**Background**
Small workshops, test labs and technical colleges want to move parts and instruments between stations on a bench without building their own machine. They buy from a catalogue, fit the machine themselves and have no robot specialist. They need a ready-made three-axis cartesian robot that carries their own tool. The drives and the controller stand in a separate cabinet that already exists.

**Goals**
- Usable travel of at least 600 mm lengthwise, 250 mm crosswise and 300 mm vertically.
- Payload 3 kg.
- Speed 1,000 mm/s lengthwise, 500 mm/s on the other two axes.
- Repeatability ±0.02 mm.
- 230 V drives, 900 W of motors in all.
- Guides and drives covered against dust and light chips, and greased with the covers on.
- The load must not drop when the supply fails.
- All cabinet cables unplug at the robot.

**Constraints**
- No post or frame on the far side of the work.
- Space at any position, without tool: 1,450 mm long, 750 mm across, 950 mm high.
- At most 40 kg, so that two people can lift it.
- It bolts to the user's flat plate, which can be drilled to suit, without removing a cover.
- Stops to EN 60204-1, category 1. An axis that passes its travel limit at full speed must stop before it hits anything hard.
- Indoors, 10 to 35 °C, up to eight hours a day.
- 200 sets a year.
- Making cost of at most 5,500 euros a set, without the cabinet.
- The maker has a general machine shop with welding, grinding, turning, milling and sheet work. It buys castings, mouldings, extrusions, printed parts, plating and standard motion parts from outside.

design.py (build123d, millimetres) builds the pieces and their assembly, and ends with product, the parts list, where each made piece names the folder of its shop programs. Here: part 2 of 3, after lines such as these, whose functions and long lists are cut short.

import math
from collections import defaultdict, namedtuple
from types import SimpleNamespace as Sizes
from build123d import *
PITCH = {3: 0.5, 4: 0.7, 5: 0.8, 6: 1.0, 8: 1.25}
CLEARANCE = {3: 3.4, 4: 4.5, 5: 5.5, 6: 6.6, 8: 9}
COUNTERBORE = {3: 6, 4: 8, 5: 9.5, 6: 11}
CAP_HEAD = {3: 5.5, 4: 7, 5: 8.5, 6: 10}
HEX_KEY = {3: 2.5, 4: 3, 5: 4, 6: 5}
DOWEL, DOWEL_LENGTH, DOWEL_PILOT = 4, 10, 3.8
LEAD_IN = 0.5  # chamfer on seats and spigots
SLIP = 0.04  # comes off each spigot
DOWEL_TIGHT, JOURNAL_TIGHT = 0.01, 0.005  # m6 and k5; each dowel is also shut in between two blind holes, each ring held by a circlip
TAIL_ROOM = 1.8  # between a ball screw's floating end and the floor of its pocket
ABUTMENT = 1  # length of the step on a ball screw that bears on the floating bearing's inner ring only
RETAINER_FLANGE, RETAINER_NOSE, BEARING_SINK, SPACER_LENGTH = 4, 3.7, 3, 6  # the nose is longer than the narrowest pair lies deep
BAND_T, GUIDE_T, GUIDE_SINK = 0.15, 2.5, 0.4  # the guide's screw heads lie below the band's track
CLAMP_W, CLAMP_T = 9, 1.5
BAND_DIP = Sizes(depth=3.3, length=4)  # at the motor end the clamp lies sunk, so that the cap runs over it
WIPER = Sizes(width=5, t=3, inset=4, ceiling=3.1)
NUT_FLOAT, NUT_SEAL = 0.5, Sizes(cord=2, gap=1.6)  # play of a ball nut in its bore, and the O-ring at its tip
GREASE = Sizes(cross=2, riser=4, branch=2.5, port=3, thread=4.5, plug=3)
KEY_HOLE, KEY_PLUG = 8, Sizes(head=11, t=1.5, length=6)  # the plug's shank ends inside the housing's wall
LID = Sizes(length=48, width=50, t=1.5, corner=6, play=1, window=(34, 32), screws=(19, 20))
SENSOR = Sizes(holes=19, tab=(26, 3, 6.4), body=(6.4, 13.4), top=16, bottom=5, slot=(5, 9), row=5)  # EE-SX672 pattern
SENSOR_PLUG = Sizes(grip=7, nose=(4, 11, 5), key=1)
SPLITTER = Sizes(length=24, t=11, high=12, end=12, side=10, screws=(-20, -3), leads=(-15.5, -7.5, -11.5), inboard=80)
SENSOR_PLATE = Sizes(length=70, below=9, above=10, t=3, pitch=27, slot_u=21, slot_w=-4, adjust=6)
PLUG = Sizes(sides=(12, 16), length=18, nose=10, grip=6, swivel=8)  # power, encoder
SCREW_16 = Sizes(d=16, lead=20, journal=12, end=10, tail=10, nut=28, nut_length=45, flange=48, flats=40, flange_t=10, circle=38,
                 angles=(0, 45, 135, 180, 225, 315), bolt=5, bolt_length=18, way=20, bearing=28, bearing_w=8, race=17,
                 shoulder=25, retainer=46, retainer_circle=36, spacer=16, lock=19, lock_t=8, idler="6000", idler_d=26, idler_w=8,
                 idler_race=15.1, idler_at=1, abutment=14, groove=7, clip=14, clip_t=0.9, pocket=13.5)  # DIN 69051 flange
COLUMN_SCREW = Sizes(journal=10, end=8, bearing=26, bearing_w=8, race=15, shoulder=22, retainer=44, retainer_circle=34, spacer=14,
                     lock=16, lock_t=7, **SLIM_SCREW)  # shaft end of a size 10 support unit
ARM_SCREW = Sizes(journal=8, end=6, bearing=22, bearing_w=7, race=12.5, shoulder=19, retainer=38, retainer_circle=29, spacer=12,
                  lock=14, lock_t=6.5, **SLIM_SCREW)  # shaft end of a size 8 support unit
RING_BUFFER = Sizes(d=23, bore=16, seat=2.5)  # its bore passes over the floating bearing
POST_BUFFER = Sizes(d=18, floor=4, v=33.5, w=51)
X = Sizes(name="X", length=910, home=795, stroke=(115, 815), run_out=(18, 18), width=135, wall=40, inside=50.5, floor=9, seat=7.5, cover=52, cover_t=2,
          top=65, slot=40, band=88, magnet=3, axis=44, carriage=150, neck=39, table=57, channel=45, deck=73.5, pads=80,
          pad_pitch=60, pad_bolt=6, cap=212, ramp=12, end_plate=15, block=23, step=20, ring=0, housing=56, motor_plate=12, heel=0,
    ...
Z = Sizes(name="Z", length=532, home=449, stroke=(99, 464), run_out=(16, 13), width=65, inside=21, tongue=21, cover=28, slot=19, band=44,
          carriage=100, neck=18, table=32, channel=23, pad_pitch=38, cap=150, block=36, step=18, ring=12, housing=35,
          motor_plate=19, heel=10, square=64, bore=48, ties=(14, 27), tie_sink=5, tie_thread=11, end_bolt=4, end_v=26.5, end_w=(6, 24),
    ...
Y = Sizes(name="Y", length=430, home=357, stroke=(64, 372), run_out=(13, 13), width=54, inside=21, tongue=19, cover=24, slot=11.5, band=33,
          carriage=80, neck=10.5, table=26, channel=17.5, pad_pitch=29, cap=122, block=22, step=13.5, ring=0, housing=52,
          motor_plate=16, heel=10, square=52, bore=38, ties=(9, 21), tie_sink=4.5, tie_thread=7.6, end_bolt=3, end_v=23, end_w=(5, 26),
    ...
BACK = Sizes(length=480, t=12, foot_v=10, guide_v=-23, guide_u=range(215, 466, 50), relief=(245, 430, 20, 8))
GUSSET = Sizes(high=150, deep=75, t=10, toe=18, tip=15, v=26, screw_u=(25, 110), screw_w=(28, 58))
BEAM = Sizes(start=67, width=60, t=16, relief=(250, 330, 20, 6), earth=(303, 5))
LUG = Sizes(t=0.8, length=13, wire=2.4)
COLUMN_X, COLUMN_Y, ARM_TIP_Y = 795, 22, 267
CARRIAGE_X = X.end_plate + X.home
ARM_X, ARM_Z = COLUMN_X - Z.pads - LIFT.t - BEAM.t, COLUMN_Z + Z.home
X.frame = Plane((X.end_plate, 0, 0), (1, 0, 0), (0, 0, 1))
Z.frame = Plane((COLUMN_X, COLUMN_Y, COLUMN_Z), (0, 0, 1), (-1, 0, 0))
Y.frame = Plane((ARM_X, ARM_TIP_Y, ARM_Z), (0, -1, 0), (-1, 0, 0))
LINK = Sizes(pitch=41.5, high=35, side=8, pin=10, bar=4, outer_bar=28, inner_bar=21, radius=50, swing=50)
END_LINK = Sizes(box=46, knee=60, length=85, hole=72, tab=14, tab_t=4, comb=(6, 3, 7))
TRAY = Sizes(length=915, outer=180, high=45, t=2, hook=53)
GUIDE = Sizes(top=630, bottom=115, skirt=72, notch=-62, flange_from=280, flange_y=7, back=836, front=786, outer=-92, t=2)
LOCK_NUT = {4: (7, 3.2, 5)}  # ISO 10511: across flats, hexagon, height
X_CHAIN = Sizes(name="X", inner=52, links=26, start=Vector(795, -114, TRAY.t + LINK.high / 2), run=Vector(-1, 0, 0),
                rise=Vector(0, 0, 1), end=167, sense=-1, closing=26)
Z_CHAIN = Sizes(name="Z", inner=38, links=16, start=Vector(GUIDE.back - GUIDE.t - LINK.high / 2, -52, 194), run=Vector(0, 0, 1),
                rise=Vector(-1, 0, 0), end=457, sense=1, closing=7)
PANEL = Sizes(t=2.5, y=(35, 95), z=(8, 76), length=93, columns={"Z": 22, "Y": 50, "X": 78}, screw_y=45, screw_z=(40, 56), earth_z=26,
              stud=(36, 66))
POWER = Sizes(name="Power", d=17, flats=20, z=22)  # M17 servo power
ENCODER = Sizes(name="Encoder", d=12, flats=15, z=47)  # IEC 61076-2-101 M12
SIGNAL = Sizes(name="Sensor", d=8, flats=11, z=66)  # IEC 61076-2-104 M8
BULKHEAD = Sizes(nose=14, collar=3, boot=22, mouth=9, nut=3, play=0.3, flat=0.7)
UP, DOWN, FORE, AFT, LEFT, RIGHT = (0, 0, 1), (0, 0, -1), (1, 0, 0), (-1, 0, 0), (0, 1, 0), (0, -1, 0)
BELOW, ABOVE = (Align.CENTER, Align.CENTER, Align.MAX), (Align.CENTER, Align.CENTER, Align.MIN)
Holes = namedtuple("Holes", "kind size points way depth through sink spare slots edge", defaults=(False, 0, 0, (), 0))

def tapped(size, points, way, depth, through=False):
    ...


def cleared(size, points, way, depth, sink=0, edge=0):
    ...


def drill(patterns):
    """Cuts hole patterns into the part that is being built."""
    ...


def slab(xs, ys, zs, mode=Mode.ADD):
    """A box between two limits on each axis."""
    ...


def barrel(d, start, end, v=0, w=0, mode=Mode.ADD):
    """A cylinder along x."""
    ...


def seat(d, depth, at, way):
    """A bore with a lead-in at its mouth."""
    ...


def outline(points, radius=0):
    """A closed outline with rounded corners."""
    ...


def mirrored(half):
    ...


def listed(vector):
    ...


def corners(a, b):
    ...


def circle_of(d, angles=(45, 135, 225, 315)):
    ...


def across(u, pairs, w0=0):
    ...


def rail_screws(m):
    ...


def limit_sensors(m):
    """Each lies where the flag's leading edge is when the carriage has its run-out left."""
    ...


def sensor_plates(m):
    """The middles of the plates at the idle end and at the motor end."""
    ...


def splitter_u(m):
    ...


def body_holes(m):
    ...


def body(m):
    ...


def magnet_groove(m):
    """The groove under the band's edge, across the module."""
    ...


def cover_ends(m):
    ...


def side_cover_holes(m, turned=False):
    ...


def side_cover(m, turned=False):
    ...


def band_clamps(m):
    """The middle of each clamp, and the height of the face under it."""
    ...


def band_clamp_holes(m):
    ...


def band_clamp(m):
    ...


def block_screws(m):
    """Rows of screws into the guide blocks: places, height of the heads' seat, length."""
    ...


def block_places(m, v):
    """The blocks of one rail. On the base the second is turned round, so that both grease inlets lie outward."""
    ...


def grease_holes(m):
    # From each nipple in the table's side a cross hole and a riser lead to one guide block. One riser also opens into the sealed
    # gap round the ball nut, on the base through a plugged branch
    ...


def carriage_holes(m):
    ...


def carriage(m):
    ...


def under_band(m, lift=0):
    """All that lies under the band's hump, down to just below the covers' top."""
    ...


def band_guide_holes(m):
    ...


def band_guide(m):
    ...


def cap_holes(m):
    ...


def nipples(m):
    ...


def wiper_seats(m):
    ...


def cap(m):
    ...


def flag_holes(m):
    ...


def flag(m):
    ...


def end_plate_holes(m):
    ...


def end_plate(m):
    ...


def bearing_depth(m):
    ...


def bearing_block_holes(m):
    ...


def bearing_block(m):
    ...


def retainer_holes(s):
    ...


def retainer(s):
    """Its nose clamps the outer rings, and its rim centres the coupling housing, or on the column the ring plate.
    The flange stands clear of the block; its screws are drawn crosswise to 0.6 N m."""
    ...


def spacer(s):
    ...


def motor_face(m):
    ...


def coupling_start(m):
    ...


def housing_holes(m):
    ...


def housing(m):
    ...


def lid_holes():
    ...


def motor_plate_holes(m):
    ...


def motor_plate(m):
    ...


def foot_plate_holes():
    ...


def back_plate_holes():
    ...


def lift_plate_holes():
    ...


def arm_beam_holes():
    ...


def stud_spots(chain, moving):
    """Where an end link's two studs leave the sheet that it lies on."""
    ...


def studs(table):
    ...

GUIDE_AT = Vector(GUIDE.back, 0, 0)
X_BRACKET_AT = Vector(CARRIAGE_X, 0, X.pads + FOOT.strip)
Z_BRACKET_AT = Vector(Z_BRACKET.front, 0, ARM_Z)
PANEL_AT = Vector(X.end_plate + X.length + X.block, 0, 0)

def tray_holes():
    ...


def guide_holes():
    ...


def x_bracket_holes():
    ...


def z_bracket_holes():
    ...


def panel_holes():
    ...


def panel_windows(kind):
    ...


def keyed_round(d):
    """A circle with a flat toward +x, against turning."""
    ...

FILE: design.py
# ================================================================ bought units
def rail_section(r, play=0):
    half, waist = r.w / 2 + play, r.h - 3
    return outline(mirrored([(half, 0), (half, waist - 1.5), (half - 1.2, waist), (half, waist + 1.5), (half, r.h + play)]))


def rail_holes(m):
    return {"screw": cleared(4, [(u, 0, m.rail.h) for u in rail_screws(m)], UP, m.rail.h, m.rail.sink)}


def rail(m):
    section = rail_section(m.rail)
    with BuildPart() as part:
        extrude(Plane.YZ * section, m.rail_length / 2, both=True)
        drill(rail_holes(m).values())
    return part.part


def guide_block_holes(m):
    r = m.rail
    return tapped(r.bolt, [(u, v, r.block_h) for u, v in corners(m.block_holes / 2, r.across / 2)], UP, r.thread, True)


def guide_block(m):
    r, half = m.rail, m.block_length / 2
    track = rail_section(r, 0.04)
    with BuildPart() as part:
        slab((7 - half, half - 7), (-r.block_w / 2, r.block_w / 2), (r.under, r.block_h))
        slab((-half, half), (0.5 - r.block_w / 2, r.block_w / 2 - 0.5), (r.under, r.block_h - 0.5))  # ball returns and seals
        extrude(Plane.YZ * track, half, both=True, mode=Mode.SUBTRACT)
        drill([guide_block_holes(m), Holes("plain", GREASE.port, [(*m.port, r.block_h)], UP, 2)])
    return part.part


def lock_thread(m):
    """From and to, along the module."""
    start = m.length + m.block - BEARING_SINK + SPACER_LENGTH
    return start - 2, start + m.screw.lock_t + 1.5


def ball_screw(m):
    s = m.screw
    groove, end = -s.idler_at - s.idler_w, coupling_start(m) + m.coupling.hub
    with BuildPart() as part:
        barrel(s.d, ABUTMENT - s.idler_at, m.length + m.block - bearing_depth(m))
        barrel(s.abutment, -s.idler_at, ABUTMENT - s.idler_at)
        barrel(s.journal, m.length, lock_thread(m)[1])
        barrel(s.end, m.length, end)
        barrel(s.tail + JOURNAL_TIGHT, groove, 0)
        barrel(s.groove, groove - 2, groove)
        barrel(s.tail, TAIL_ROOM - s.pocket, groove - s.clip_t - 0.05)
        rims = part.edges().filter_by(GeomType.CIRCLE).sort_by(Axis.X)
        chamfer([rims[0], rims[-1]], LEAD_IN)
    return part.part


def ball_nut_holes(s):
    return cleared(s.bolt, across(-s.flange_t, circle_of(s.circle, s.angles)), AFT, s.flange_t)


def ball_nut(m):
    """Its grease inlet is a hole in the barrel."""
    s = m.screw
    inlet = Holes("plain", GREASE.port, [(s.nut_length - 7, m.side * s.nut / 2, 0)], (0, m.side, 0), s.nut / 2, True)
    with BuildPart() as part:
        barrel(s.flange, -s.flange_t, 0)
        slab((-s.flange_t, 0), (-s.flange, s.flange), (-s.flats / 2, s.flats / 2), Mode.INTERSECT)
        barrel(s.nut, 0, s.nut_length)
        chamfer(part.edges().sort_by(Axis.X)[-1], LEAD_IN)
        barrel(s.d + 0.1, -s.flange_t, s.nut_length, mode=Mode.SUBTRACT)
        drill([ball_nut_holes(s), inlet])
    return part.part


def nut_seal(s):
    with BuildPart() as part:
        Torus((s.nut - NUT_SEAL.cord) / 2, NUT_SEAL.cord / 2)
    return part.part


def make_grease_plug():
    with BuildPart() as part:
        Cylinder(1.5, GREASE.plug, align=BELOW)
        chamfer(part.edges().sort_by(Axis.Z)[0], 0.36)
        with BuildSketch():
            RegularPolygon(0.75, 6, major_radius=False)
        extrude(amount=-1.5, mode=Mode.SUBTRACT)
    return part.part


def make_key_plug():
    """Closes a coupling housing's key hole; its ribbed shank is drawn as pressed in."""
    with BuildPart() as part:
        Cylinder(KEY_PLUG.head / 2, KEY_PLUG.t, align=ABOVE)
        fillet(part.edges().sort_by(Axis.Z)[-1], 0.5)
        Cylinder(KEY_HOLE / 2, KEY_PLUG.length, align=BELOW)
        chamfer(part.edges().sort_by(Axis.Z)[0], LEAD_IN)
    return part.part


def make_grease_nipple():
    with BuildPart() as part:
        with BuildSketch():
            RegularPolygon(2, 6, major_radius=False)
        extrude(amount=2)
        Cylinder(1.5, 3.5, align=BELOW)
        Cylinder(1.6, 5, align=ABOVE)
        fillet(part.edges().sort_by(Axis.Z)[-1], 1)
    return part.part


def ring(bore, outside, width):
    with BuildPart() as part:
        Cylinder(outside / 2, width, align=ABOVE)
        Hole(bore / 2)
        chamfer(part.edges().filter_by(GeomType.CIRCLE), 0.3)
    return part.part


def lock_nut(s):
    with BuildPart() as part:
        Box(s.lock, s.lock, s.lock_t, align=ABOVE)
        Cylinder(0.62 * s.lock, s.lock_t, align=ABOVE, mode=Mode.INTERSECT)
        Hole(s.journal / 2)
    return part.part


def e_clip(s):
    with BuildPart() as part:
        Cylinder(s.clip / 2, s.clip_t, align=ABOVE)
        Hole(s.groove / 2)
        slab((0, s.clip), (-0.4 * s.groove, 0.4 * s.groove), (0, s.clip_t), Mode.SUBTRACT)
    return part.part


def clamp_screws(c):
    return [(u, c.seat, -c.offset) for u in (c.screw_u, c.length - c.screw_u)]


def coupling(m):
    """Two slit hubs, and between them two disc packs and a spacer ring, which take up offset as well as tilt."""
    c = m.coupling
    with BuildPart() as part:
        barrel(c.d, 0, c.hub)
        barrel(c.d, c.length - c.hub, c.length)
        slab((0, c.length), (-0.5, 0.5), (-c.d, 0), Mode.SUBTRACT)
        barrel(c.d - 8, c.hub, c.length - c.hub)
        barrel(c.d, c.hub + 3, c.length - c.hub - 3)
        for u in (c.hub + 1, c.length - c.hub - 2):
            barrel(c.d, u, u + 1)
        seat(m.screw.end, c.length, (0, 0, 0), AFT)
        seat(m.motor.shaft, c.length - c.hub, (c.length, 0, 0), FORE)
        with Locations(*[Plane(p, z_dir=LEFT) for p in clamp_screws(c)]):
            Cylinder(COUNTERBORE[c.bolt] / 2, c.d, align=ABOVE, mode=Mode.SUBTRACT)
            Cylinder(CLEARANCE[c.bolt] / 2, c.seat, align=BELOW, mode=Mode.SUBTRACT)
            Cylinder(c.bolt / 2, c.d, align=BELOW, mode=Mode.SUBTRACT)
    return part.part


def rotor_shape(k, play=0, mode=Mode.ADD):
    barrel(k.shaft + play, -k.shaft_length, k.rear + play, mode=mode)
    barrel(k.rotor + 10 * play, 2 * k.flange - play, k.rear - 30 + play, mode=mode)


def plug_housing(u, end, side):
    """Open toward +y, with a key inside and a barb for the socket's latch."""
    room = side / 2 - 1.5
    slab((u - side / 2, u + side / 2), (end - PLUG.length, end), (-side / 2, side / 2))
    slab((u - room, u + room), (end - PLUG.nose, end), (-room, room), Mode.SUBTRACT)
    slab((u - 0.5, u + 0.5), (end - PLUG.nose, end), (-room, 1 - room))
    slab((u - 2, u + 2), (end - 7, end - 5), (side / 2, side / 2 + 0.6))


def motor_case(k):
    """Flange, stator housing, encoder cap, terminal cover, and the power and encoder leads with their keyed plugs."""
    half, flute = k.side / 2, k.circle / 2 * math.sqrt(0.5) - CAP_HEAD[k.bolt] / 2 - 0.75
    with BuildPart() as part:
        for start, end, side in ((0, k.flange, k.side), (k.flange, k.rear - 16, k.side - 1), (k.rear - 16, k.rear, k.side), (k.rear, k.length, k.side - 3)):
            with BuildSketch(Plane.YZ.offset(start)):
                RectangleRounded(side, side, 3)
                if start:
                    with Locations(*corners(flute + half / 2, flute + half / 2)):
                        RectangleRounded(half, half, 4, mode=Mode.SUBTRACT)
            extrude(amount=end - start)
        chamfer(part.faces().sort_by(Axis.X)[-1].edges(), 1.5)
        slab(*k.boss)
        barrel(k.pilot - SLIP, -3, 0)
        rotor_shape(k, 0.1, Mode.SUBTRACT)
        drill([cleared(k.bolt, across(k.flange, circle_of(k.circle)), FORE, k.flange)])
        for u, start, side in zip(k.leads, k.plugs, PLUG.sides):
            slab((u - 8, u + 8), (half - 2, half + 6), (-8, 8))
            with Locations(Plane((u, half, 0), z_dir=LEFT)):
                Cylinder(2.75, start - half, align=ABOVE)
                Cone(5, 3.5, 16, align=ABOVE)
            plug_housing(u, start + PLUG.length, side)
    return part.part


def motor_rotor(k):
    with BuildPart() as part:
        rotor_shape(k)
        chamfer(part.edges().filter_by(GeomType.CIRCLE).sort_by(Axis.X)[0], LEAD_IN)
    return part.part


def cable_socket(side):
    half, nose = side / 2, side / 2 - 1.6
    latch = outline([(6, half), (6, half + 1.8), (-9.5, half + 1.8), (-9.5, half + 0.8), (-7.6, half + 0.1), (-7.05, half + 0.1),
                     (-7.05, half + 0.8), (4, half + 0.8), (4, half)])
    with BuildPart() as part:
        slab((-nose, nose), (0.2 - PLUG.nose, 0), (-nose, nose))
        slab((-0.6, 0.6), (-PLUG.nose, 0), (-nose, 1 - nose), Mode.SUBTRACT)
        slab((-half, half), (0, PLUG.grip), (-half, half))
        with Locations(Plane((0, PLUG.grip, 0), z_dir=LEFT)):
            Cylinder(half - 0.5, PLUG.swivel, align=ABOVE)  # the cable leaves this hood sideways
        extrude(Plane.YZ * latch, 2, both=True)
    return part.part


def connector(kind):
    """A metal shell with a keyed mouth. The boot behind its collar is moulded onto the cable, so no core or contact lies open."""
    b, nose, mouth = BULKHEAD, keyed_round(kind.d), kind.d / 2 - 1.5
    with BuildPart() as part:
        extrude(nose, b.nose, dir=UP)
        Cylinder(kind.flats / 2, b.collar, align=BELOW)
        Cone(kind.d / 4 + 1.5, kind.d / 2 + 1, b.boot, align=BELOW)
        seat(2 * mouth, b.mouth, (0, 0, b.nose), UP)
        slab((-0.5, 0.5), (mouth - 0.8, mouth + 0.2), (b.nose - b.mouth, b.nose - 1))
    return part.part


def connector_nut(kind):
    with BuildPart() as part:
        with BuildSketch():
            RegularPolygon(kind.flats / 2, 6, major_radius=False)
        extrude(amount=BULKHEAD.nut)
        Hole(kind.d / 2)
    return part.part


def band(m):
    clamps = [(u - m.home, w) for u, w in band_clamps(m)]
    (first, high), (last, low), edge = *clamps, m.length - m.home
    line = [(first - CLAMP_W / 2, high), (edge, high), (edge + BAND_DIP.length, low), (last + CLAMP_W / 2, low)]
    flat = outline(line + [(u, w + BAND_T) for u, w in reversed(line)])
    over, under = under_band(m, BAND_T), under_band(m)
    with BuildPart() as part:
        extrude(Plane.XZ * over, m.band / 2, both=True)
        extrude(Plane.XZ * flat, m.band / 2, both=True)
        extrude(Plane.XZ * under, m.band, both=True, mode=Mode.SUBTRACT)
        drill([cleared(3, [(u, s * m.clamp_v, w + BAND_T) for u, w in clamps for s in (1, -1)], UP, BAND_T)])
    return part.part


def wiper(m):
    with BuildPart() as part:
        Box(WIPER.width, m.band, WIPER.t, align=BELOW)
    return part.part


def magnet_strip(m):
    with BuildPart() as part:
        slab(cover_ends(m), (0, m.magnet), (-1, 0))
    return part.part


def buffer_lengths(m):
    """How far the buffers stand out at the idle end, where a slim module's meets the nut, and at the motor end."""
    return m.stroke[0] - m.carriage / 2 - m.screw.flange_t * (m is not X), m.length - m.stroke[1] - m.carriage / 2


def post_buffer_holes(length):
    return cleared(4, [(0, 0, length)], UP, length, length - POST_BUFFER.floor)


def post_buffer(length):
    with BuildPart() as part:
        Cylinder(POST_BUFFER.d / 2, length, align=ABOVE)
        drill([post_buffer_holes(length)])
    return part.part


def sensor_holes():
    return cleared(3, [(s * SENSOR.holes / 2, SENSOR.tab[1], 0) for s in (1, -1)], LEFT, SENSOR.tab[1])


def sensor_nose(mode=Mode.ADD):
    """The plug's nose with its key, or the room for it."""
    (along, wide, long), middle = SENSOR_PLUG.nose, SENSOR.body[1] / 2
    heights = (-SENSOR.bottom, long - SENSOR.bottom)
    slab((SENSOR_PLUG.key - along / 2, along / 2), (middle - wide / 2, middle + wide / 2), heights, mode)
    slab((-along / 2, 0), (middle, middle + wide / 2), heights, mode)


def make_sensor_plug():
    along, wide = SENSOR.body
    with BuildPart() as part:
        slab((-along / 2, along / 2), (0.4, wide - 0.4), (-SENSOR.bottom - SENSOR_PLUG.grip, -SENSOR.bottom))
        sensor_nose()
    return part.part


def splitter_holes(side):
    return cleared(3, [(-side * SPLITTER.t / 2, y, 0) for y in SPLITTER.screws], (-side, 0, 0), SPLITTER.t)


def make_sensor_splitter():
    """Three sensor leads are moulded into it. It commons their 24 V and 0 V, so that five cores go on."""
    with BuildPart() as part:
        slab((-SPLITTER.t / 2, SPLITTER.t / 2), (-SPLITTER.length, 0), (-SPLITTER.high / 2, SPLITTER.high / 2))
        plug_housing(0, SPLITTER.end, SPLITTER.side)
        drill([splitter_holes(1)])
    return part.part


def make_slot_sensor():
    (long, thick, high), (along, wide), (gap, deep) = SENSOR.tab, SENSOR.body, SENSOR.slot
    with BuildPart() as part:
        with BuildSketch(Plane.XZ):
            SlotOverall(long, high)
        extrude(amount=-thick)
        slab((-along / 2, along / 2), (0, wide), (-SENSOR.bottom, SENSOR.top))
        slab((-along, along), ((wide - gap) / 2, (wide + gap) / 2), (SENSOR.top - deep, SENSOR.top), Mode.SUBTRACT)
        sensor_nose(Mode.SUBTRACT)
        drill([sensor_holes()])
    return part.part


def cheek(own, other):
    """One leaf of a link's side: round about its own pin, and cut to a stop about its neighbour's."""
    r, s, swing = LINK.high / 2, math.copysign(1, other - own), math.radians(LINK.swing)
    plate = outline([(own, -r), (other - s * (r * math.tan(swing / 2) + 0.2), -r),
                     (other - s * (r * math.sin(swing) + 0.2), -r * math.cos(swing)), (other - s * 6, r), (own, r)])
    with BuildSketch() as sketch:
        add(plate)
        with Locations((own, 0)):
            Circle(r)
        with Locations((other, 0)):
            Circle(r + 0.3, mode=Mode.SUBTRACT)
    return sketch.sketch


def leaf(chain, section, pin_at, inner):
    """The inner leaf carries the pin, the outer one the eye."""
    start, half = chain.inner / 2, LINK.side / 2
    extrude(Plane.XZ.offset(start if inner else start + half) * section, half, dir=RIGHT)
    with Locations(Plane((pin_at, -start, 0), z_dir=RIGHT)):
        Cylinder(LINK.pin / 2 + 0.2 * (not inner), LINK.side, align=ABOVE, mode=Mode.ADD if inner else Mode.SUBTRACT)


def chain_link(chain):
    """From its pin at the origin to its eye on +x; +z is the outside of the bend."""
    r, inner, outer = LINK.high / 2, cheek(0, LINK.pitch), cheek(LINK.pitch, 0)
    with BuildPart() as part:
        leaf(chain, inner, 0, True)
        leaf(chain, outer, LINK.pitch, False)
        mirror(about=Plane.XZ)
        for length, z in ((LINK.outer_bar, r - LINK.bar / 2), (LINK.inner_bar, LINK.bar / 2 - r)):
            with Locations((LINK.pitch / 2, 0, z)):
                Box(length, chain.inner, LINK.bar)
    return part.part


def end_link(chain, moving):
    """The moving end has its feet on the inside of the bend, the fixed end on the outside."""
    s, r, e, half = 1 if moving else -1, LINK.high / 2, END_LINK, chain.inner / 2
    own, other = cheek(0, s * LINK.pitch), cheek(s * LINK.pitch, 0)
    wall = outline([(s * u, s * z) for u, z in ((r + 1, -r), (e.length, -r), (e.length, 6 - r), (e.knee, 0), (e.box, r), (r + 1, r))])
    with BuildPart() as part:
        extrude(Plane.XZ.offset(half + moving * LINK.side / 2) * other, LINK.side / 2, dir=RIGHT)
        slab((s * e.box, s * e.length), (-chain.inner, 0), (-r, r), Mode.SUBTRACT)
        leaf(chain, own, 0, moving)
        extrude(Plane.XZ.offset(half) * wall, LINK.side, dir=RIGHT)
        slab((s * e.box, s * e.length), (-half, e.tab - half), (-s * r, s * (e.tab_t - r)))
        mirror(about=Plane.XZ)
        for length, zs in ((LINK.outer_bar, (r - LINK.bar, r)), (LINK.inner_bar, (-r, LINK.bar - r))):
            slab((s * (LINK.pitch - length) / 2, s * e.box), (-half, half), zs)
        tooth, wide, pitch = e.comb  # the cables are tied to these teeth
        with Locations((s * (e.box + tooth / 2), 0, s * (r - LINK.bar / 2))), GridLocations(0, pitch, 1, chain.inner // pitch):
            Box(tooth, wide, LINK.bar)
        drill([cleared(4, [(s * e.hole, k * (half - e.tab / 2), -s * r) for k in (1, -1)], (0, 0, -s), e.tab_t)])
    return part.part


def cable_clip(width):
    with BuildPart() as part:
        Box(12, width, 9, align=ABOVE)
        slab((-6, 6), (1.5 - width / 2, width / 2 - 1.5), (1, 7.8), Mode.SUBTRACT)
        slab((-6, 6), (-1, 1), (7, 9), Mode.SUBTRACT)
    return part.part


def make_earth_lug():
    with BuildPart() as part:
        Cylinder(4, LUG.t, align=ABOVE)
        slab((-8, 0), (-2, 2), (0, LUG.t))
        barrel(4.4, -LUG.length, -6, w=LUG.wire)
        Hole(2.15)
    return part.part


def machine_screw(kind, d, length):
    with BuildPart() as part:
        Cylinder(d / 2, length, align=BELOW)
        chamfer(part.edges().sort_by(Axis.Z)[0], 0.12 * d)
        if kind == "Cap":
            top = d
            Cylinder(CAP_HEAD[d] / 2, top, align=ABOVE)
            chamfer(part.edges().sort_by(Axis.Z)[-1], 0.1 * d)
        elif kind == "Button":
            top = 0.55 * d
            Cylinder(0.95 * d, top, align=ABOVE)
            fillet(part.edges().sort_by(Axis.Z)[-1], 0.45 * d)
        else:
            top = 0
            Cone(d / 2, 1.12 * d, 0.62 * d, align=BELOW)
        with BuildSketch(Plane.XY.offset(top)):
            RegularPolygon((HEX_KEY[d] - 0.5 * (kind != "Cap")) / 2, 6, major_radius=False)
        extrude(amount=-0.4 * d, mode=Mode.SUBTRACT)
    return part.part


def nut(d):
    flats, hexagon, height = LOCK_NUT[d]
    with BuildPart() as part:
        with BuildSketch():
            RegularPolygon(flats / 2, 6, major_radius=False)
        extrude(amount=hexagon)
        Cylinder(flats / 2 - 0.2, height, align=ABOVE)
        Hole(d / 2)
    return part.part


def pin(d, length):
    with BuildPart() as part:
        Cylinder(d / 2, length, align=ABOVE)
        chamfer(part.edges().filter_by(GeomType.CIRCLE), 0.4)
    return part.part


# ================================================================ the modules' pieces by name
def make_x_body():
    return body(X)


def make_x_side_cover():
    return side_cover(X)


def make_x_carriage():
    return carriage(X)


def make_x_cap():
    return cap(X)


def make_x_band_guide():
    return band_guide(X)


def make_x_band_clamp():
    return band_clamp(X)


def make_x_end_plate():
    return end_plate(X)


def make_x_bearing_block():
    return bearing_block(X)


def make_x_housing():
    return housing(X)


def make_x_motor_plate():
    return motor_plate(X)


def make_z_body():
    return body(Z)


def make_z_side_cover():
    return side_cover(Z)


def make_z_carriage():
    return carriage(Z)


def make_z_cap():
    return cap(Z)


def make_z_band_guide():
    return band_guide(Z)


def make_z_band_clamp():
    return band_clamp(Z)


def make_z_end_plate():
    return end_plate(Z)


def make_z_bearing_block():
    return bearing_block(Z)


def make_z_housing():
    return housing(Z)


def make_z_motor_plate():
    return motor_plate(Z)


def make_y_body():
    return body(Y)


def make_y_side_cover():
    return side_cover(Y)


def make_y_carriage():
    return carriage(Y)


def make_y_cap():
    return cap(Y)


def make_y_band_guide():
    return band_guide(Y)


def make_y_band_clamp():
    return band_clamp(Y)


def make_y_end_plate():
    return end_plate(Y)


def make_y_bearing_block():
    return bearing_block(Y)


def make_y_housing():
    return housing(Y)


def make_y_motor_plate():
    return motor_plate(Y)


def make_x_near_cover():
    return side_cover(X, turned=True)


def make_retainer_28():
    return retainer(SCREW_16)


def make_retainer_26():
    return retainer(COLUMN_SCREW)


def make_retainer_22():
    return retainer(ARM_SCREW)


def make_spacer_12():
    return spacer(SCREW_16)


def make_spacer_10():
    return spacer(COLUMN_SCREW)


def make_spacer_8():
    return spacer(ARM_SCREW)


def make_wide_flag():
    return flag(X)


def make_flag():
    return flag(Z)


# ================================================================ assembly, step by step
PLACES, BODIES = defaultdict(list), defaultdict(list)
JOINS, JOINTS, STOPS, COUPLES, DRIVES, BENDS, LOOPS, SOCKETS = [], [], [], [], [], [], [], {}
SCREW_STANDARD = {"Cap": "ISO4762", "Button": "ISO7380", "Flat": "ISO10642"}
SCREWS, EARTHS = {}, {}
BUFFERS = {"X": ("Post buffer", "Short post buffer"), "Z": ("Long ring buffer", "Ring buffer"), "Y": ("Ring buffer", "Ring buffer")}


def facing(at, way):
    return Plane(at, z_dir=way).location


class Bench:
    """Records what is put together in one place: each copy, its body, and the way it comes from, turned from the bench's own axes into the product's."""

    def __init__(self, frame, body):
        self.frame, self.body, self.steps = frame, body, []

    def point(self, at):
        return listed(self.frame.from_local_coords(Vector(at)))

    def way(self, way):
        return listed(self.frame.from_local_coords(Vector(way)) - self.frame.origin)

    def aside(self, body=None):
        return Bench(self.frame, body or self.body)

    def copy(self, piece, place=Location(), body=None):
        PLACES[piece].append(self.frame.location * place)
        name = f"{piece}-{len(PLACES[piece])}"
        BODIES[body or self.body].append(name)
        return name

    def step(self, names, way, travel):
        self.steps.append({"put": names, "from": self.way(way), "travel": travel} if self.steps else {"put": names})
        return names

    def put(self, piece, place=Location(), way=UP, travel=80, body=None):
        return self.step([self.copy(piece, place, body)], way, travel)[0]

    def mount(self, name, other, way, travel):
        self.steps.append({"group": name, "steps": other.steps})
        self.step(["@" + name], way, travel)

    def screw(self, kind, length, holes, place=Location(), body=None, reach=40):
        piece = f"{kind} screw M{holes.size}x{length}"
        SCREWS[piece] = kind, holes.size, length
        seats = [place * facing(p, holes.way) * Pos(0, 0, -holes.sink) for p in holes.points]
        return self.step([self.copy(piece, at, body) for at in seats], Plane(seats[0]).z_dir, length + holes.sink + reach)

    def dowel(self, holes, host, place=Location(), body=None):
        seats = [place * facing(p, holes.way) * Pos(0, 0, -DOWEL_LENGTH / 2) for p in holes.points]
        names = self.step([self.copy("Dowel", at, body) for at in seats], Plane(seats[0]).z_dir, 20)
        JOINS.extend([name, host, "press"] for name in names)

    def studded(self, piece, origin, table):
        bench = self.aside()
        sheet = bench.put(piece, Pos(origin))
        for holes in studs(table):
            seats = [Pos(origin) * facing(p, holes.way) * Pos(0, 0, -holes.depth) for p in holes.points]
            JOINS.extend([name, sheet, "press"] for name in bench.step([bench.copy("Stud", at) for at in seats], -Vector(holes.way), 20))
        return bench

    def earth(self, name, holes, place, wire_from, length=8):
        """A lug under a screw of its own, or under a nut where the hole holds a stud. wire_from: the side on which its wire arrives."""
        lug = place * Plane(holes.points[0], -Vector(wire_from), holes.way).location
        self.put("Earth lug", lug, Plane(lug).z_dir, 30)
        if holes.kind == "plain":
            self.put("Nut M4", lug * Pos(0, 0, LUG.t), Plane(lug).z_dir, 30)
        else:
            self.screw("Button", length, cleared(4, [(0, 0, LUG.t)], UP, LUG.t), lug)
        EARTHS[name] = Vector(self.point((lug * Pos(-LUG.length, 0, LUG.wire)).position))

    def plug_in(self, axis, kind, host, place, *approach):
        """approach: the moves that bring the socket in line with its plug."""
        name = self.copy(f"{kind.name} socket", place)
        self.steps.append({"put": [name], "path": [self.way(move) for move in (Plane(place).y_dir * 15, *approach)]})
        JOINS.append([name, host, "snap"])
        SOCKETS[axis, kind.name] = Vector(self.point((place * Pos(0, PLUG.grip + PLUG.swivel / 2, 0)).position))

    def clips(self, host, spots, along, way, piece="Cable clip"):
        names = self.step([self.copy(piece, Plane(p, along, way).location) for p in spots], way, 20)
        JOINS.extend([name, host, "glue"] for name in names)


def fit_guides(m, bench, moving, turning):
    """Body, rails, blocks, and the carriage with its ball screw. The nut floats in its bore: its screws are drawn tight once both
    bearings are in and the carriage has been run to the motor end."""
    n, s, home = m.name, m.screw, Pos(m.home, 0, 0)
    host = bench.put(f"{n} body")
    for v in m.rails:
        place = Pos(m.length / 2, v, m.seat)
        bench.put(f"{n} rail", place)
        bench.screw("Cap", m.rail.screw, rail_holes(m)["screw"], place)
        for place in block_places(m, v):
            bench.put(f"{n} guide block", home * place, FORE, 200, moving)
    for end in ("idle", "drive"):
        bench.dowel(body_holes(m)[end + " dowel"], host)
    slide, nut = bench.aside(moving), Pos(m.home - m.carriage / 2, 0, m.axis)
    slide.put(f"{n} carriage", home)
    for point, way in nipples(m):
        slide.put("Grease nipple", home * Plane(point, FORE, way).location, way, 20)
    if m is X:
        slide.put("Grease plug", home * facing(grease_holes(m)["plug"].points[0], LEFT), LEFT, 20)
    slide.put(f"Nut seal {s.nut}", nut * facing((s.nut_length + NUT_SEAL.gap / 2, 0, 0), FORE), AFT, 60)
    slide.step([slide.copy(f"{n} ball screw", Pos(0, 0, m.axis), turning), slide.copy(f"{n} ball nut", nut)], AFT, 300)
    slide.screw("Cap", s.bolt_length, ball_nut_holes(s), nut)
    bench.mount(f"{n} slide", slide, UP, 90)
    for k, (_, _, length) in enumerate(block_screws(m)):
        bench.screw("Cap", length, carriage_holes(m)[f"block {k}"], home, moving)


def fit_end(m, bench, piece, holes, u, inward, screw_length, buffer):
    """An end plate or bearing block with its buffers; gives the buffer that ends the stroke."""
    end, place = bench.aside(), Pos(u, 0, 0)
    host = end.put(piece, place)
    if m is X:
        for p in holes["buffer"].points:
            name = end.put(buffer, place * facing(p, inward), inward)
            end.screw("Cap", 12, post_buffer_holes(buffer_lengths(m)[inward == AFT]), place * facing(p, inward))
    else:
        name = end.put(buffer, facing((u, 0, m.axis), inward) * Pos(0, 0, -RING_BUFFER.seat), inward)
        JOINS.append([name, host, "glue"])
    bench.mount(piece + " set", end, -Vector(inward), 140)
    bench.screw("Cap", screw_length, holes["body"], place)
    return name


def fit_bearings(m, bench, turning):
    """The locked pair at the motor end, the floating bearing at the idle end."""
    n, s, rear = m.name, m.screw, m.length + m.block
    on_axis = lambda u: Plane((u, 0, m.axis), LEFT, FORE).location
    high = fit_end(m, bench, f"{n} bearing block", bearing_block_holes(m), m.length, AFT, m.end_screws[1][0], BUFFERS[n][1])
    for k in (0, 1):
        place = on_axis(rear - bearing_depth(m) + k * s.bearing_w)
        bench.step([bench.copy(f"Thrust bearing {s.journal} outer ring", place),
                    bench.copy(f"Thrust bearing {s.journal} inner ring", place, turning)], FORE, 90)
    place = on_axis(rear - BEARING_SINK + RETAINER_NOSE)
    bench.put(f"Retainer {s.bearing}", place, FORE)
    bench.screw("Flat", 10, retainer_holes(s)["screw"], place)
    bench.put(f"Spacer {s.journal}", on_axis(rear - BEARING_SINK), FORE, body=turning)
    bench.put(f"Lock nut M{s.journal}", on_axis(rear - BEARING_SINK + SPACER_LENGTH), FORE, body=turning)
    place = on_axis(-s.idler_at - s.idler_w)
    outer, inner = bench.step([bench.copy(f"Bearing {s.idler} outer ring", place), bench.copy(f"Bearing {s.idler} inner ring", place, turning)], AFT, 30)
    JOINS.append([inner, f"{n} ball screw-1", "press"])
    clip = bench.put(f"Circlip {s.groove}", place * Pos(0, 0, -s.clip_t), RIGHT, 30, turning)
    JOINS.append([clip, f"{n} ball screw-1", "snap"])
    low = fit_end(m, bench, f"{n} end plate", end_plate_holes(m), 0, FORE, m.end_screws[0][0], BUFFERS[n][0])
    return low, high


def fit_motor(m, bench, turning):
    """Housing, motor plate, and the motor with its coupling, which is then clamped through the key hole or window."""
    n, k, c, u = m.name, m.motor, m.coupling, m.length + m.block
    if m.ring:
        bench.put(f"{n} ring plate", Pos(u, 0, m.axis), FORE)
    bench.put(f"{n} housing", Pos(u + m.ring, 0, m.axis), FORE)
    plate = Pos(u + m.ring + m.housing, 0, m.axis)
    bench.put(f"{n} motor plate", plate, FORE)
    bench.screw("Cap", 70, motor_plate_holes(m)["tie"], plate)
    drive = bench.aside()
    motor = Pos(motor_face(m), 0, m.axis) * Rot(0 if m.leads > 0 else 180, 0, 0)
    hubs = Pos(coupling_start(m), 0, m.axis) * Rot(90 if m is X else 0, 0, 0)
    case, rotor = drive.step([drive.copy(f"{n} motor", motor), drive.copy(f"{n} motor rotor", motor, turning)], FORE, 0)
    joint = drive.put(f"{n} coupling", hubs, AFT, body=turning)
    screw_side, motor_side = [cleared(c.bolt, [p], LEFT, c.seat) for p in clamp_screws(c)]
    drive.screw("Cap", c.screw, motor_side, hubs, turning)
    bench.mount(f"{n} drive", drive, FORE, 90)
    bench.screw("Cap", k.screw, cleared(k.bolt, across(k.flange, circle_of(k.circle)), FORE, k.flange), motor)
    bench.screw("Cap", c.screw, screw_side, hubs, turning)
    JOINS.extend([[joint, rotor, "clamp"], [joint, f"{n} ball screw-1", "clamp"]])
    if m is X:
        lid = Pos(u + m.housing / 2, 0, m.axis + m.square / 2 - LID.t)
        bench.put("Housing lid", lid)
        bench.screw("Button", 8, lid_holes()["screw"], lid)
    else:
        key_hole = Pos(u + m.ring, 0, m.axis) * facing(housing_holes(m)["key"].points[0], LEFT)
        JOINS.append([bench.put("Key plug", key_hole, LEFT, 30), f"{n} housing-1", "press"])
    for kind, at, start in zip((POWER, ENCODER), k.leads, k.plugs):
        bench.plug_in(n, kind, case, motor * Pos(at, start + PLUG.length, 0))


def fit_covers(m, bench):
    """The base's tray goes under the screws of its near cover."""
    n = m.name
    for side, place in ((1, Location()), (-1, Pos(m.length, 0, 0) * Rot(0, 0, 180))):
        cover = bench.aside()
        host = cover.put("X near cover" if m is X and side < 0 else f"{n} side cover", place)
        JOINS.append([cover.put(f"{n} magnet strip", place * Pos(0, magnet_groove(m)[0], m.top)), host, "glue"])
        bench.mount(f"{n} {'left' if side > 0 else 'right'} cover", cover, (0, side, 0), 50)
        if m is X and side < 0:
            bench.mount("tray", bench.studded("Chain tray", (0, 0, 0), tray_holes()), RIGHT, 50)
            bench.screw("Button", m.cover_bolt[1], tray_holes()["screw"])
        else:
            bench.screw("Button", m.cover_bolt[1], side_cover_holes(m)["screw"], place)

def fit_band(m, bench, moving):
    """The guide lifts the band over the carriage as it passes, and the felt wiper in each end of the cap presses it back onto the magnet strips."""
    n, home = m.name, Pos(m.home, 0, 0)
    guide = bench.put(f"{n} band guide", home, body=moving)
    lifting = bench.screw("Flat", 8, band_guide_holes(m)["screw"], home, moving)
    strip = bench.put(f"{n} sealing band", home)
    for u, w in band_clamps(m):
        place = Pos(u, 0, w + BAND_T)
        bench.put(f"{n} band clamp", place)
        bench.screw("Button", 6, band_clamp_holes(m)["screw"], place)
    lid = bench.aside(moving)
    hood = lid.put(f"{n} cap", home)
    wipers = lid.step([lid.copy(f"{n} wiper", home * Pos(at)) for at in wiper_seats(m)], DOWN, 20)
    JOINS.extend([name, hood, "glue"] for name in wipers)
    bench.mount(f"{n} cap set", lid, UP, 80)
    bench.screw("Flat", 8, cap_holes(m)["screw"], home, moving)
    BENDS.extend([strip, other] for other in (guide, hood, f"{n} carriage-1", *lifting, *wipers))


def sensor_places(m):
    """The far limit at the idle end; home and the near limit at the motor end."""
    far, near = limit_sensors(m)
    return far, near - SENSOR_PLATE.pitch, near


def fit_sensors(m, bench, moving):
    out, turn, p = (0, m.side, 0), Rot(0, 0, 0 if m.side > 0 else 180), SENSOR_PLATE
    for u in sensor_plates(m):
        plate = Plane((u, m.side * m.width / 2, m.wall), (-m.side, 0, 0), out).location
        bench.put("Sensor plate", plate, out, 40)
        bench.screw("Button", 8, cleared(3, [(s * p.slot_u, p.slot_w, p.t) for s in (1, -1)], UP, p.t), plate)
    for u in sensor_places(m):
        place = Pos(u, m.side * (m.width / 2 + p.t), m.wall + SENSOR.row) * turn
        sensor = bench.put("Slot sensor", place, out, 40)
        bench.screw("Button", 6, sensor_holes(), place)
        JOINS.append([bench.put("Sensor plug", place, DOWN, 15), sensor, "press"])
    place = Pos(m.home, m.side * m.table, m.top) * turn
    bench.put("Wide flag" if m is X else "Flag", place, UP, 40, moving)
    bench.screw("Button", 5, flag_holes(m)["screw"], place, moving)


def fit_splitter(m, bench):
    """It goes on with the wiring, once the modules are bolted together."""
    out = (0, m.side, 0)
    place = Pos(splitter_u(m), m.side * (m.width + SPLITTER.t) / 2, m.wall + SENSOR_PLATE.slot_w) * Rot(0, 0, -90)
    splitter = bench.put("Sensor splitter", place, out, 40)
    bench.screw("Cap", 16, splitter_holes(m.side), place)
    bench.plug_in(m.name, SIGNAL, splitter, place * Pos(0, SPLITTER.end, 0), Vector(out) * 60)
    bench.clips(f"{m.name} body-1", [(u, m.side * m.width / 2, LEAD_W) for u in LEAD_CLIPS[m.name]], FORE, out, "Lead clip")


def module(m, fixed, moving, sense, rated, speed):
    """One whole axis. sense: +1 where the joint counts toward the motor."""
    n, joint = m.name, m.name.lower()
    bench, turning = Bench(m.frame, fixed), f"{joint} screw"
    fit_guides(m, bench, moving, turning)
    buffers = fit_bearings(m, bench, turning)
    fit_motor(m, bench, turning)
    fit_covers(m, bench)
    fit_sensors(m, bench, moving)
    fit_band(m, bench, moving)
    axis, ends = bench.way((sense, 0, 0)), [sense * (u - m.home) for u in m.stroke]
    JOINTS.append({"name": joint, "type": "slide", "on": fixed, "moves": moving, "at": bench.point((m.home, 0, m.seat + m.rail.h)), "axis": axis, "range": sorted(ends)})
    JOINTS.append({"name": turning, "type": "hinge", "on": fixed, "moves": turning, "at": bench.point((m.length + m.block - m.screw.bearing_w, 0, m.axis)), "axis": axis})
    meeting = (f"{n} carriage-1" if m is X else f"{n} ball nut-1", f"{n} carriage-1")
    STOPS.extend({"joint": joint, "at": at, "between": pair} for at, *pair in zip(ends, meeting, buffers))
    COUPLES.append({"follows": turning, "drive": joint, "ratio": -360 / m.screw.lead, "between": [f"{n} ball screw-1", f"{n} ball nut-1"], "unit": True})
    DRIVES.append({"joint": joint, "by": [f"{n} motor-1", f"{n} motor rotor-1"], "rated": rated, "peak": 3 * rated, "speed": speed, "brake": m is Z})
    return bench


def chain_pins(chain, travel):
    """The pins' places (along the run, toward the moving run): two straights and a half circle, which rolls on as the axis travels."""
    radius = LINK.radius

    def solve(function, low, high):
        for _ in range(28):
            middle = (low + high) / 2
            low, high = (middle, high) if function(middle) < 0 else (low, middle)
        return low

    def laid(bend):
        def on_path(s):
            angle = min(max(s - bend, 0) / radius, math.pi)
            return min(s, bend) + radius * math.sin(angle) - max(s - bend - math.pi * radius, 0), radius * (1 - math.cos(angle))

        runs = [0]
        for _ in range(chain.links):
            s = runs[-1]
            straight = s + LINK.pitch <= bend or s >= bend + math.pi * radius
            runs.append(s + LINK.pitch if straight else solve(lambda t: math.dist(on_path(t), on_path(s)) - LINK.pitch, s, s + 2 * LINK.pitch))
        return [on_path(s) for s in runs]

    return laid(solve(lambda bend: laid(bend)[-1][0] - chain.end - chain.sense * travel, 0, chain.links * LINK.pitch))


def chain_turns(chain, travel):
    """The angle at each pin."""
    pins = chain_pins(chain, travel)
    headings = [0] + [math.degrees(math.atan2(abs(b[1] - a[1]), b[0] - a[0])) for a, b in zip(pins, pins[1:])] + [180]
    return [b - a for a, b in zip(headings, headings[1:])]


def lying(chain, at, heading):
    return Plane(at, heading, heading.cross(chain.run.cross(chain.rise))).location


def fit_end_link(chain, bench, moving):
    """On its two studs."""
    at = chain.start + (chain.run * chain.end + chain.rise * 2 * LINK.radius) * moving
    bench.put(f"{chain.name} chain {'moving' if moving else 'fixed'} end", lying(chain, at, -chain.run if moving else chain.run), chain.rise, 60)
    seats = [Plane(p + chain.rise * END_LINK.tab_t, chain.run, chain.rise).location for p in stud_spots(chain, moving)]
    bench.step([bench.copy("Nut M4", at) for at in seats], chain.rise, 60)
    return bench


def fit_chain(chain, m, bench, fixed, moving):
    # Every link snaps onto its neighbour's pins and swings between two stops. Those that lie still over the whole stroke are
    # listed with the body that carries them, and the pin that closes the loop is listed without its stops
    n, axis = chain.name, chain.run.cross(chain.rise)
    pins = [chain.start + chain.run * a + chain.rise * b for a, b in chain_pins(chain, 0)]
    turns, extremes = chain_turns(chain, 0), [chain_turns(chain, u - m.home) for u in m.stroke]
    first = min(k for angles in extremes for k, angle in enumerate(angles) if angle > 0.001)
    owners = [fixed] * first + [f"{n.lower()} link {k + 1}" for k in range(first, chain.links)] + [moving]
    chain.way = [(fixed, pins[0] - chain.run * END_LINK.box / 3, chain.run)]
    for own, a, b in zip(owners, pins, pins[1:]):
        heading = (b - a).normalized()
        bench.steps.append({"put": [bench.copy(f"{n} chain link", lying(chain, a, heading), own)], "in_place": "opened"})
        chain.way.append((own, (a + b) / 2, heading))
    chain.way.append((moving, pins[-1] - chain.run * END_LINK.box / 2, -chain.run))
    chain.hinges = [*range(first, chain.closing), *range(chain.links, chain.closing, -1)]
    for k in chain.hinges:
        sense = 1 if k < chain.closing else -1
        on, moves = owners[k - 1:k + 1][::sense]
        JOINTS.append({"name": f"{n.lower()} pin {k + 1}", "type": "hinge", "on": on, "moves": moves, "at": listed(pins[k]), "axis": listed(axis * sense),
                       "range": [round(-turns[k] - 0.01, 2), round(LINK.swing - turns[k], 2)], "limp": True})
    LOOPS.append({"between": owners[chain.closing - 1:chain.closing + 1], "at": listed(pins[chain.closing]), "axis": listed(axis)})


def fit_connectors(bench):
    """The plate is made up with its nine connectors, and with the stud that takes the cabinet's earth lead."""
    origin, holes = Pos(PANEL_AT), panel_holes()
    panel = bench.studded("Connector plate", PANEL_AT, holes)
    for kind in (POWER, ENCODER, SIGNAL):
        seats = [origin * Plane(at, FORE, LEFT).location for at in panel_windows(kind)]
        panel.step([panel.copy(f"{kind.name} connector", at) for at in seats], RIGHT, 30)
        panel.step([panel.copy(f"{kind.name} connector nut", at * Pos(0, 0, PANEL.t)) for at in seats], LEFT, 30)
    panel.put("Nut M4", origin * facing(holes["stud earth"].points[0], LEFT), LEFT, 30)
    bench.mount("connectors", panel, LEFT, 70)
    bench.screw("Button", 10, holes["screw"], origin)
    bench.earth("panel", holes["earth"], origin, DOWN, 10)


def assemble():
    """Thrust is the motor's rated torque through the lead at 85%; speed is the lead at 3,000 rpm."""
    base = module(X, "base", "column", 1, rated=340, speed=1000)
    column = module(Z, "column", "arm", 1, rated=680, speed=500)
    arm = module(Y, "arm", "tool carriage", -1, rated=170, speed=500)

    base.earth("base", bearing_block_holes(X)["earth"], Pos(X.length, 0, 0), RIGHT)
    base.earth("tray", tray_holes()["stud earth"], Location(), FORE)

    bracket = column.aside()
    plate = bracket.put("Back plate")
    bracket.dowel(back_plate_holes()["body dowel"], plate)
    bracket.step([bracket.copy("Gusset", Pos(0, s * GUSSET.v, -BACK.t) * Rot(-90, 0, 0)) for s in (1, -1)], DOWN, 30)
    bracket.screw("Cap", 14, back_plate_holes()["gusset"])
    column.mount("column bracket", bracket, DOWN, 110)
    column.screw("Cap", 14, back_plate_holes()["body"])
    column.screw("Cap", 16, end_plate_holes(Z)["bracket"])

    beam = arm.aside()
    bar = beam.put("Arm beam")
    beam.dowel(arm_beam_holes()["body dowel"], bar)
    beam.dowel(arm_beam_holes()["lift dowel"], bar)
    arm.mount("beam", beam, DOWN, 30)
    arm.screw("Cap", 16, arm_beam_holes()["body"])
    arm.earth("arm", arm_beam_holes()["earth"], Location(), LEFT)
    lift = Z.frame.location * Pos(Z.home, 0, Z.pads)
    on_arm = Y.frame.location.inverse() * lift
    arm.put("Lift plate", on_arm, DOWN, 30)
    arm.screw("Cap", 16, lift_plate_holes()["beam"], on_arm)

    robot, foot = Bench(Plane.XY, "base"), Pos(CARRIAGE_X, 0, X.pads)
    robot.steps = base.steps
    fit_end_link(X_CHAIN, robot, False)
    fit_connectors(robot)
    robot.body = "column"
    robot.dowel(carriage_holes(X)["pad dowel"], "X carriage-1", Pos(CARRIAGE_X, 0, 0))
    plate = robot.put("Foot plate", foot)
    robot.screw("Cap", 20, foot_plate_holes()["pad low"], foot)
    robot.screw("Cap", 20, foot_plate_holes()["pad high"], foot)
    robot.dowel(foot_plate_holes()["shoe dowel"], plate, foot)
    robot.mount("base chain bracket", robot.studded("X chain bracket", X_BRACKET_AT, x_bracket_holes()), UP, 40)
    robot.screw("Button", 12, x_bracket_holes()["screw"], Pos(X_BRACKET_AT))
    robot.earth("column", x_bracket_holes()["earth"], Pos(X_BRACKET_AT), (-1, -1, 0), 12)
    for name, way in (("to arm", AFT), ("to guide", RIGHT)):
        robot.earth(name, foot_plate_holes()[name], foot, way)
    robot.mount("column module", column, UP, 60)
    robot.screw("Cap", 25, end_plate_holes(Z)["foot"], Z.frame.location)
    guide = robot.studded("Chain guide", GUIDE_AT, guide_holes())
    guide.earth("guide", guide_holes()["stud earth"], Pos(GUIDE_AT), DOWN)
    guide.clips("Chain guide-1", [(*GUIDE_CLIP, z) for z in GUIDE_CLIPS], UP, RIGHT, "Wide cable clip")
    robot.mount("guide", fit_end_link(Z_CHAIN, guide, False), RIGHT, 120)
    robot.screw("Button", 10, guide_holes()["screw"], Pos(GUIDE_AT))
    robot.clips("Back plate-1", [(COLUMN_X + BACK.t, *COLUMN_CLIP)], UP, FORE)

    robot.body = "arm"
    robot.dowel(carriage_holes(Z)["pad dowel"], "Z carriage-1", Z.frame.location * Pos(Z.home, 0, 0))
    robot.mount("arm module", arm, AFT, 60)
    robot.screw("Cap", 16, lift_plate_holes()["pad"], lift)
    hanger = robot.studded("Z chain bracket", Z_BRACKET_AT, z_bracket_holes())
    robot.mount("column chain bracket", fit_end_link(Z_CHAIN, hanger, True), UP, 80)
    robot.screw("Button", 8, z_bracket_holes()["screw"], Pos(Z_BRACKET_AT), reach=90)
    robot.clips(bar, [(ARM_X + BEAM.t, ARM_REAR_CLIP, ARM_Z - 20)], LEFT, FORE)

    robot.body = "column"
    fit_end_link(X_CHAIN, robot, True)
    robot.body = "base"
    fit_chain(X_CHAIN, X, robot, "base", "column")
    fit_chain(Z_CHAIN, Z, robot, "column", "arm")
    for m, bench in ((X, base), (Z, column), (Y, arm)):
        wiring = bench.aside()
        wiring.steps = robot.steps
        fit_splitter(m, wiring)
    return robot.steps


LEAD_CLIPS, LEAD_W = {"X": (200, 420, 640, 870), "Z": (160, 290), "Y": (115, 210)}, 5
COLUMN_CLIP, ARM_REAR_CLIP = (COLUMN_Y + 20, 560), -120
GUIDE_CLIP, GUIDE_CLIPS = (821.5, COLUMN_Y - Z.width / 2 - GUIDE.t), (300, 450, 600)


# ================================================================ harness
# Where each cable lies across the base chain and across the column chain.
BASE_LANES = {("Z", "Power"): 16, ("Z", "Encoder"): 9, ("Z", "Sensor"): 3, ("Y", "Sensor"): -3, ("Y", "Encoder"): -11, ("Y", "Power"): -19}
COLUMN_LANES, EARTH_LANES = {"Sensor": 4, "Encoder": -4, "Power": -16}, (22, 16)


def via(body_name, at, way):
    return [body_name, listed(at), listed(Vector(way).normalized())]


def through(chain, lane):
    return [via(body_name, at + Vector(0, lane, 0), way) for body_name, at, way in chain.way]


def from_connector(axis, kind, aside=0, z=3.2):
    """Out of the boot, and down to the bench beside the coupling housing."""
    x, y = PANEL_AT.X + PANEL.columns[axis], PANEL.y[1] - PANEL.t - BULKHEAD.boot
    drop = [via("base", (x + aside, y - 20, (kind.z + z) / 2), DOWN)] * (kind is not POWER)
    return [via("base", (x, y, kind.z), RIGHT), *drop, via("base", (x + aside, y - 40, z), RIGHT)]


def to_column(axis, kind):
    """Under the housing and into the tray in two layers, side by side through the base chain, and out over its moving end."""
    k, lane = list(BASE_LANES).index((axis, kind.name)), BASE_LANES[axis, kind.name]
    ring, z = 7 * (k // 2), 3.2 + 5.8 * (k % 2)
    return [*from_connector(axis, kind, 8 * (k % 3 - 1), z), via("base", (PANEL_AT.X + 15 + ring, -58, z), RIGHT),
            via("base", (PANEL_AT.X - 12, -85 - 3.7 * k, z + TRAY.t), (-4, -1, 0)), *along_base(lane)]


def along_base(lane):
    start = X_CHAIN.start - X_CHAIN.run * END_LINK.hole + Vector(0, lane, 0)
    end = X_CHAIN.start + X_CHAIN.run * (X_CHAIN.end - END_LINK.length) + Vector(0, lane, 2 * LINK.radius)
    return [via("base", start, AFT), *through(X_CHAIN, lane), via("column", end, FORE)]


def up_the_guide(row):
    """Through the clips on the guide's inner wall, beside the column chain."""
    x, y, z = GUIDE_CLIP[0] + 5.4 - 5.6 * row, GUIDE_CLIP[1] - 4.5, 124 + 7 * row
    return [via("column", (x - 84 + 7 * row, y - 42, z), LEFT), via("column", (x - 22, y, z), FORE), via("column", (x, y, z + 22), UP), via("column", (x, y, GUIDE.top), UP)]


def along_column(lane):
    """Up into the column chain, and down behind the beam."""
    at, level = Z_CHAIN.start + Vector(0, lane, 0), X_CHAIN.start.Z + 2 * LINK.radius
    return [via("column", (at.X, at.Y, level + 20), UP), *through(Z_CHAIN, lane), via("arm", (ARM_X + BEAM.t + 4, at.Y, ARM_Z + BEAM.width / 2), DOWN)]


def to_arm(kind):
    lane = COLUMN_LANES[kind.name]
    foot = via("column", (Z_CHAIN.start.X - 20, Z_CHAIN.start.Y + lane, X_CHAIN.start.Z + 2 * LINK.radius), FORE)
    return [*to_column("Y", kind), foot, *along_column(lane)]


def into_socket(body_name, socket, row, out, back):
    """A quarter turn into the side of a motor socket's hood."""
    side, radius = back.normalized(), 20
    return [via(body_name, socket + back - Vector(out) * radius, out), via(body_name, socket + back - side * radius, -side),
            via(body_name, socket + side * (PLUG.sides[row] / 2 - 0.5), -side)]


def motor_cables():
    beam_rear = ARM_X + BEAM.t + 4
    for row, (kind, d) in enumerate(((POWER, 6), (ENCODER, 5))):
        socket, back = SOCKETS["X", kind.name], Vector(40, 0, -38)
        turn, y = socket + back, 14 * row - 12
        yield d, [*from_connector("X", kind, 8 * row - 7), via("base", (turn.X - 24, y, turn.Z), FORE), via("base", (turn.X, y - 24, turn.Z), RIGHT),
                  *into_socket("base", socket, row, RIGHT, back)]
        socket, back = SOCKETS["Z", kind.name], Vector(47, 0, -33)
        turn, y = socket + back, COLUMN_Y + 14 - 8 * row
        yield d, [*to_column("Z", kind), *up_the_guide(row), via("column", (turn.X, y, turn.Z - 24), UP),
                  via("column", (turn.X, y + 24, turn.Z), LEFT), *into_socket("column", socket, row, LEFT, back)]
        socket, back = SOCKETS["Y", kind.name], Vector(36, 16, 0)
        turn, y, z = socket + back, Z_CHAIN.start.Y + COLUMN_LANES[kind.name], ARM_Z - 17 - 6 * row
        yield 5, [*to_arm(kind), via("arm", (beam_rear, y, z + 18), DOWN), via("arm", (beam_rear, y - 18, z), RIGHT),
                  via("arm", (beam_rear, ARM_REAR_CLIP - 40, z), RIGHT), via("arm", (turn.X + 12 + 2 * row, turn.Y + 26, z - 4), RIGHT),
                  via("arm", (turn.X, turn.Y, z - 34), DOWN), *into_socket("arm", socket, row, DOWN, back)]


def sensor_leads(m, body_name):
    """From each sensor's plug along the module's side to the splitter."""
    bench, v = Bench(m.frame, body_name), m.side * (m.width / 2 + SENSOR_PLATE.t + SENSOR.body[1] / 2 - 0.2)
    at = lambda u, w, way: via(body_name, bench.point((u, v, w)), bench.way(way))
    plug, entry = m.wall + SENSOR.row - SENSOR.bottom - SENSOR_PLUG.grip, m.wall + SENSOR_PLATE.slot_w - SPLITTER.high / 2
    for start, offset, lane in zip(sensor_places(m), SPLITTER.leads, (LEAD_W, entry - 12, entry - 16)):
        end = splitter_u(m) + offset
        s, bend = math.copysign(1, end - start), entry - lane
        clipped = [via(body_name, bench.point((u, m.side * (m.width / 2 + 4), lane)), bench.way(FORE)) for u in LEAD_CLIPS[m.name] if start < u < end]
        yield 3, [at(start, plug, DOWN), at(start + s * bend, lane, (s, 0, 0)), *clipped, at(end - s * bend, lane, (s, 0, 0)), at(end, entry, UP)]


def sensor_cables():
    """One from each splitter to its connector."""
    hood, socket, side = SPLITTER.side / 2 - 0.5, SOCKETS["X", SIGNAL.name], X.width / 2 + 4
    start = from_connector("X", SIGNAL)[0]
    x, y, z = start[1]
    yield 4, [start, via("base", (x + 9, y - 19, z - 20), DOWN), via("base", (x + 9, y - 19, 23), DOWN), via("base", (x + 6, y + 2, 3), (-1, 2, 0)),
              via("base", (x - 14, y + 14, 3), AFT), via("base", (X.end_plate + LEAD_CLIPS["X"][-1], side, LEAD_W), AFT),
              via("base", (socket.X + 18, side, LEAD_W), AFT), via("base", (socket.X, socket.Y, LEAD_W + 18), UP), via("base", socket - Vector(0, 0, hood), UP)]
    socket, rear, y, (down, z) = SOCKETS["Z", SIGNAL.name], COLUMN_X + BACK.t + 4, GUIDE_CLIP[1] - 4.5, COLUMN_CLIP
    yield 4, [*to_column("Z", SIGNAL), *up_the_guide(2), via("column", (rear + 2, (y + down) / 2, GUIDE.top + (down - y) / 2), LEFT),
              via("column", (rear, down, GUIDE.top), DOWN), via("column", (rear, down, z - 6), DOWN), via("column", (rear, socket.Y, socket.Z + 16), DOWN),
              via("column", (rear - 16, socket.Y, socket.Z), AFT), via("column", socket + Vector(hood, 0, 0), AFT)]
    socket, rear = SOCKETS["Y", SIGNAL.name], ARM_X + BEAM.t + 4
    yield 4, [*to_arm(SIGNAL), via("arm", (rear, socket.Y - 10, socket.Z - hood), DOWN),
              via("arm", ((rear + socket.X) / 2, socket.Y - 5, socket.Z - hood - 17), (-3, 1, 0)), via("arm", socket - Vector(0, 0, hood), UP)]


def earth_wires():
    e, wall = EARTHS, -X.width / 2 - 8
    yield [via("base", e["panel"], DOWN), via("base", (e["panel"].X, e["panel"].Y - 11, 1.6), RIGHT), via("base", (e["panel"].X, wall + 12, 3), RIGHT),
           via("base", (e["panel"].X - 12, wall, 8), (-2, 0, 1)), via("base", e["tray"], AFT)]
    yield [via("base", e["base"], RIGHT), via("base", e["base"] + Vector(-22, -32, 0), AFT), *along_base(EARTH_LANES[0]),
           via("column", e["column"] + Vector(-42, -36, 3), (2, 1, 0)), via("column", e["column"], (1, 1, 0))]
    yield [via("column", e["to guide"], RIGHT), via("column", e["to guide"] + Vector(-20, -12, 7), (-3, 1, 1)), via("column", e["guide"], UP)]
    yield [via("column", e["to arm"], AFT), via("column", e["to arm"] + Vector(-18, 0, 5), (-3, 0, 1)), *along_column(EARTH_LANES[1]), via("arm", e["arm"], DOWN)]


def harness():
    black = [*motor_cables(), *sensor_cables(), *sensor_leads(X, "base"), *sensor_leads(Z, "column"), *sensor_leads(Y, "arm")]
    return [*[{"d": d, "finish": "black rubber", "through": points} for d, points in black],
            *[{"d": 3, "finish": "dark green rubber", "through": points} for points in earth_wires()]]


STATIONS = [(0, 0, 0), (-655, -200, 275), (-655, -330, 275), (-655, -200, 275), (-200, -200, 120), (-200, -330, 120), (0, 0, 0)]
SHOW_STEP, SHOW_SECONDS = 25, 0.07


def show():
    steps, rest = [], {chain.name: chain_turns(chain, 0) for chain in (X_CHAIN, Z_CHAIN)}
    for start, end in zip(STATIONS, STATIONS[1:]):
        count = math.ceil(max(abs(b - a) for a, b in zip(start, end)) / SHOW_STEP)
        for k in range(1, count + 1):
            move = {joint: round(a + (b - a) * k / count, 2) for joint, a, b in zip("xzy", start, end)}
            for chain in (X_CHAIN, Z_CHAIN):
                joint = chain.name.lower()
                turns = chain_turns(chain, move[joint])
                move |= {f"{joint} pin {i + 1}": round(turns[i] - rest[chain.name][i], 3) for i in chain.hinges}
            steps.append({"move": move, "seconds": SHOW_SECONDS, "steady": True})
    return steps


# ================================================================ list of pieces
BRIGHT, BLACK = "anodised aluminium", "#262626 plastic"


def made(name, material="aluminium 6061-T6", finish=BRIGHT):
    return {name: {"folder": name.lower().replace(" ", "_"), "material": material, "finish": finish}}


def bought(name, what, material="steel", finish="steel", **more):
    return {name: {"bought": what, "material": material, "finish": finish, **more}}


def thread(d, start, end, pitch=None, male=False):
    return {"male": male, "d": d, "pitch": pitch or PITCH[d], "from": listed(start), "to": listed(end)}


def threads(holes):
    return [thread(holes.size, p, Vector(p) - Vector(holes.way) * holes.depth) for p in holes.points]
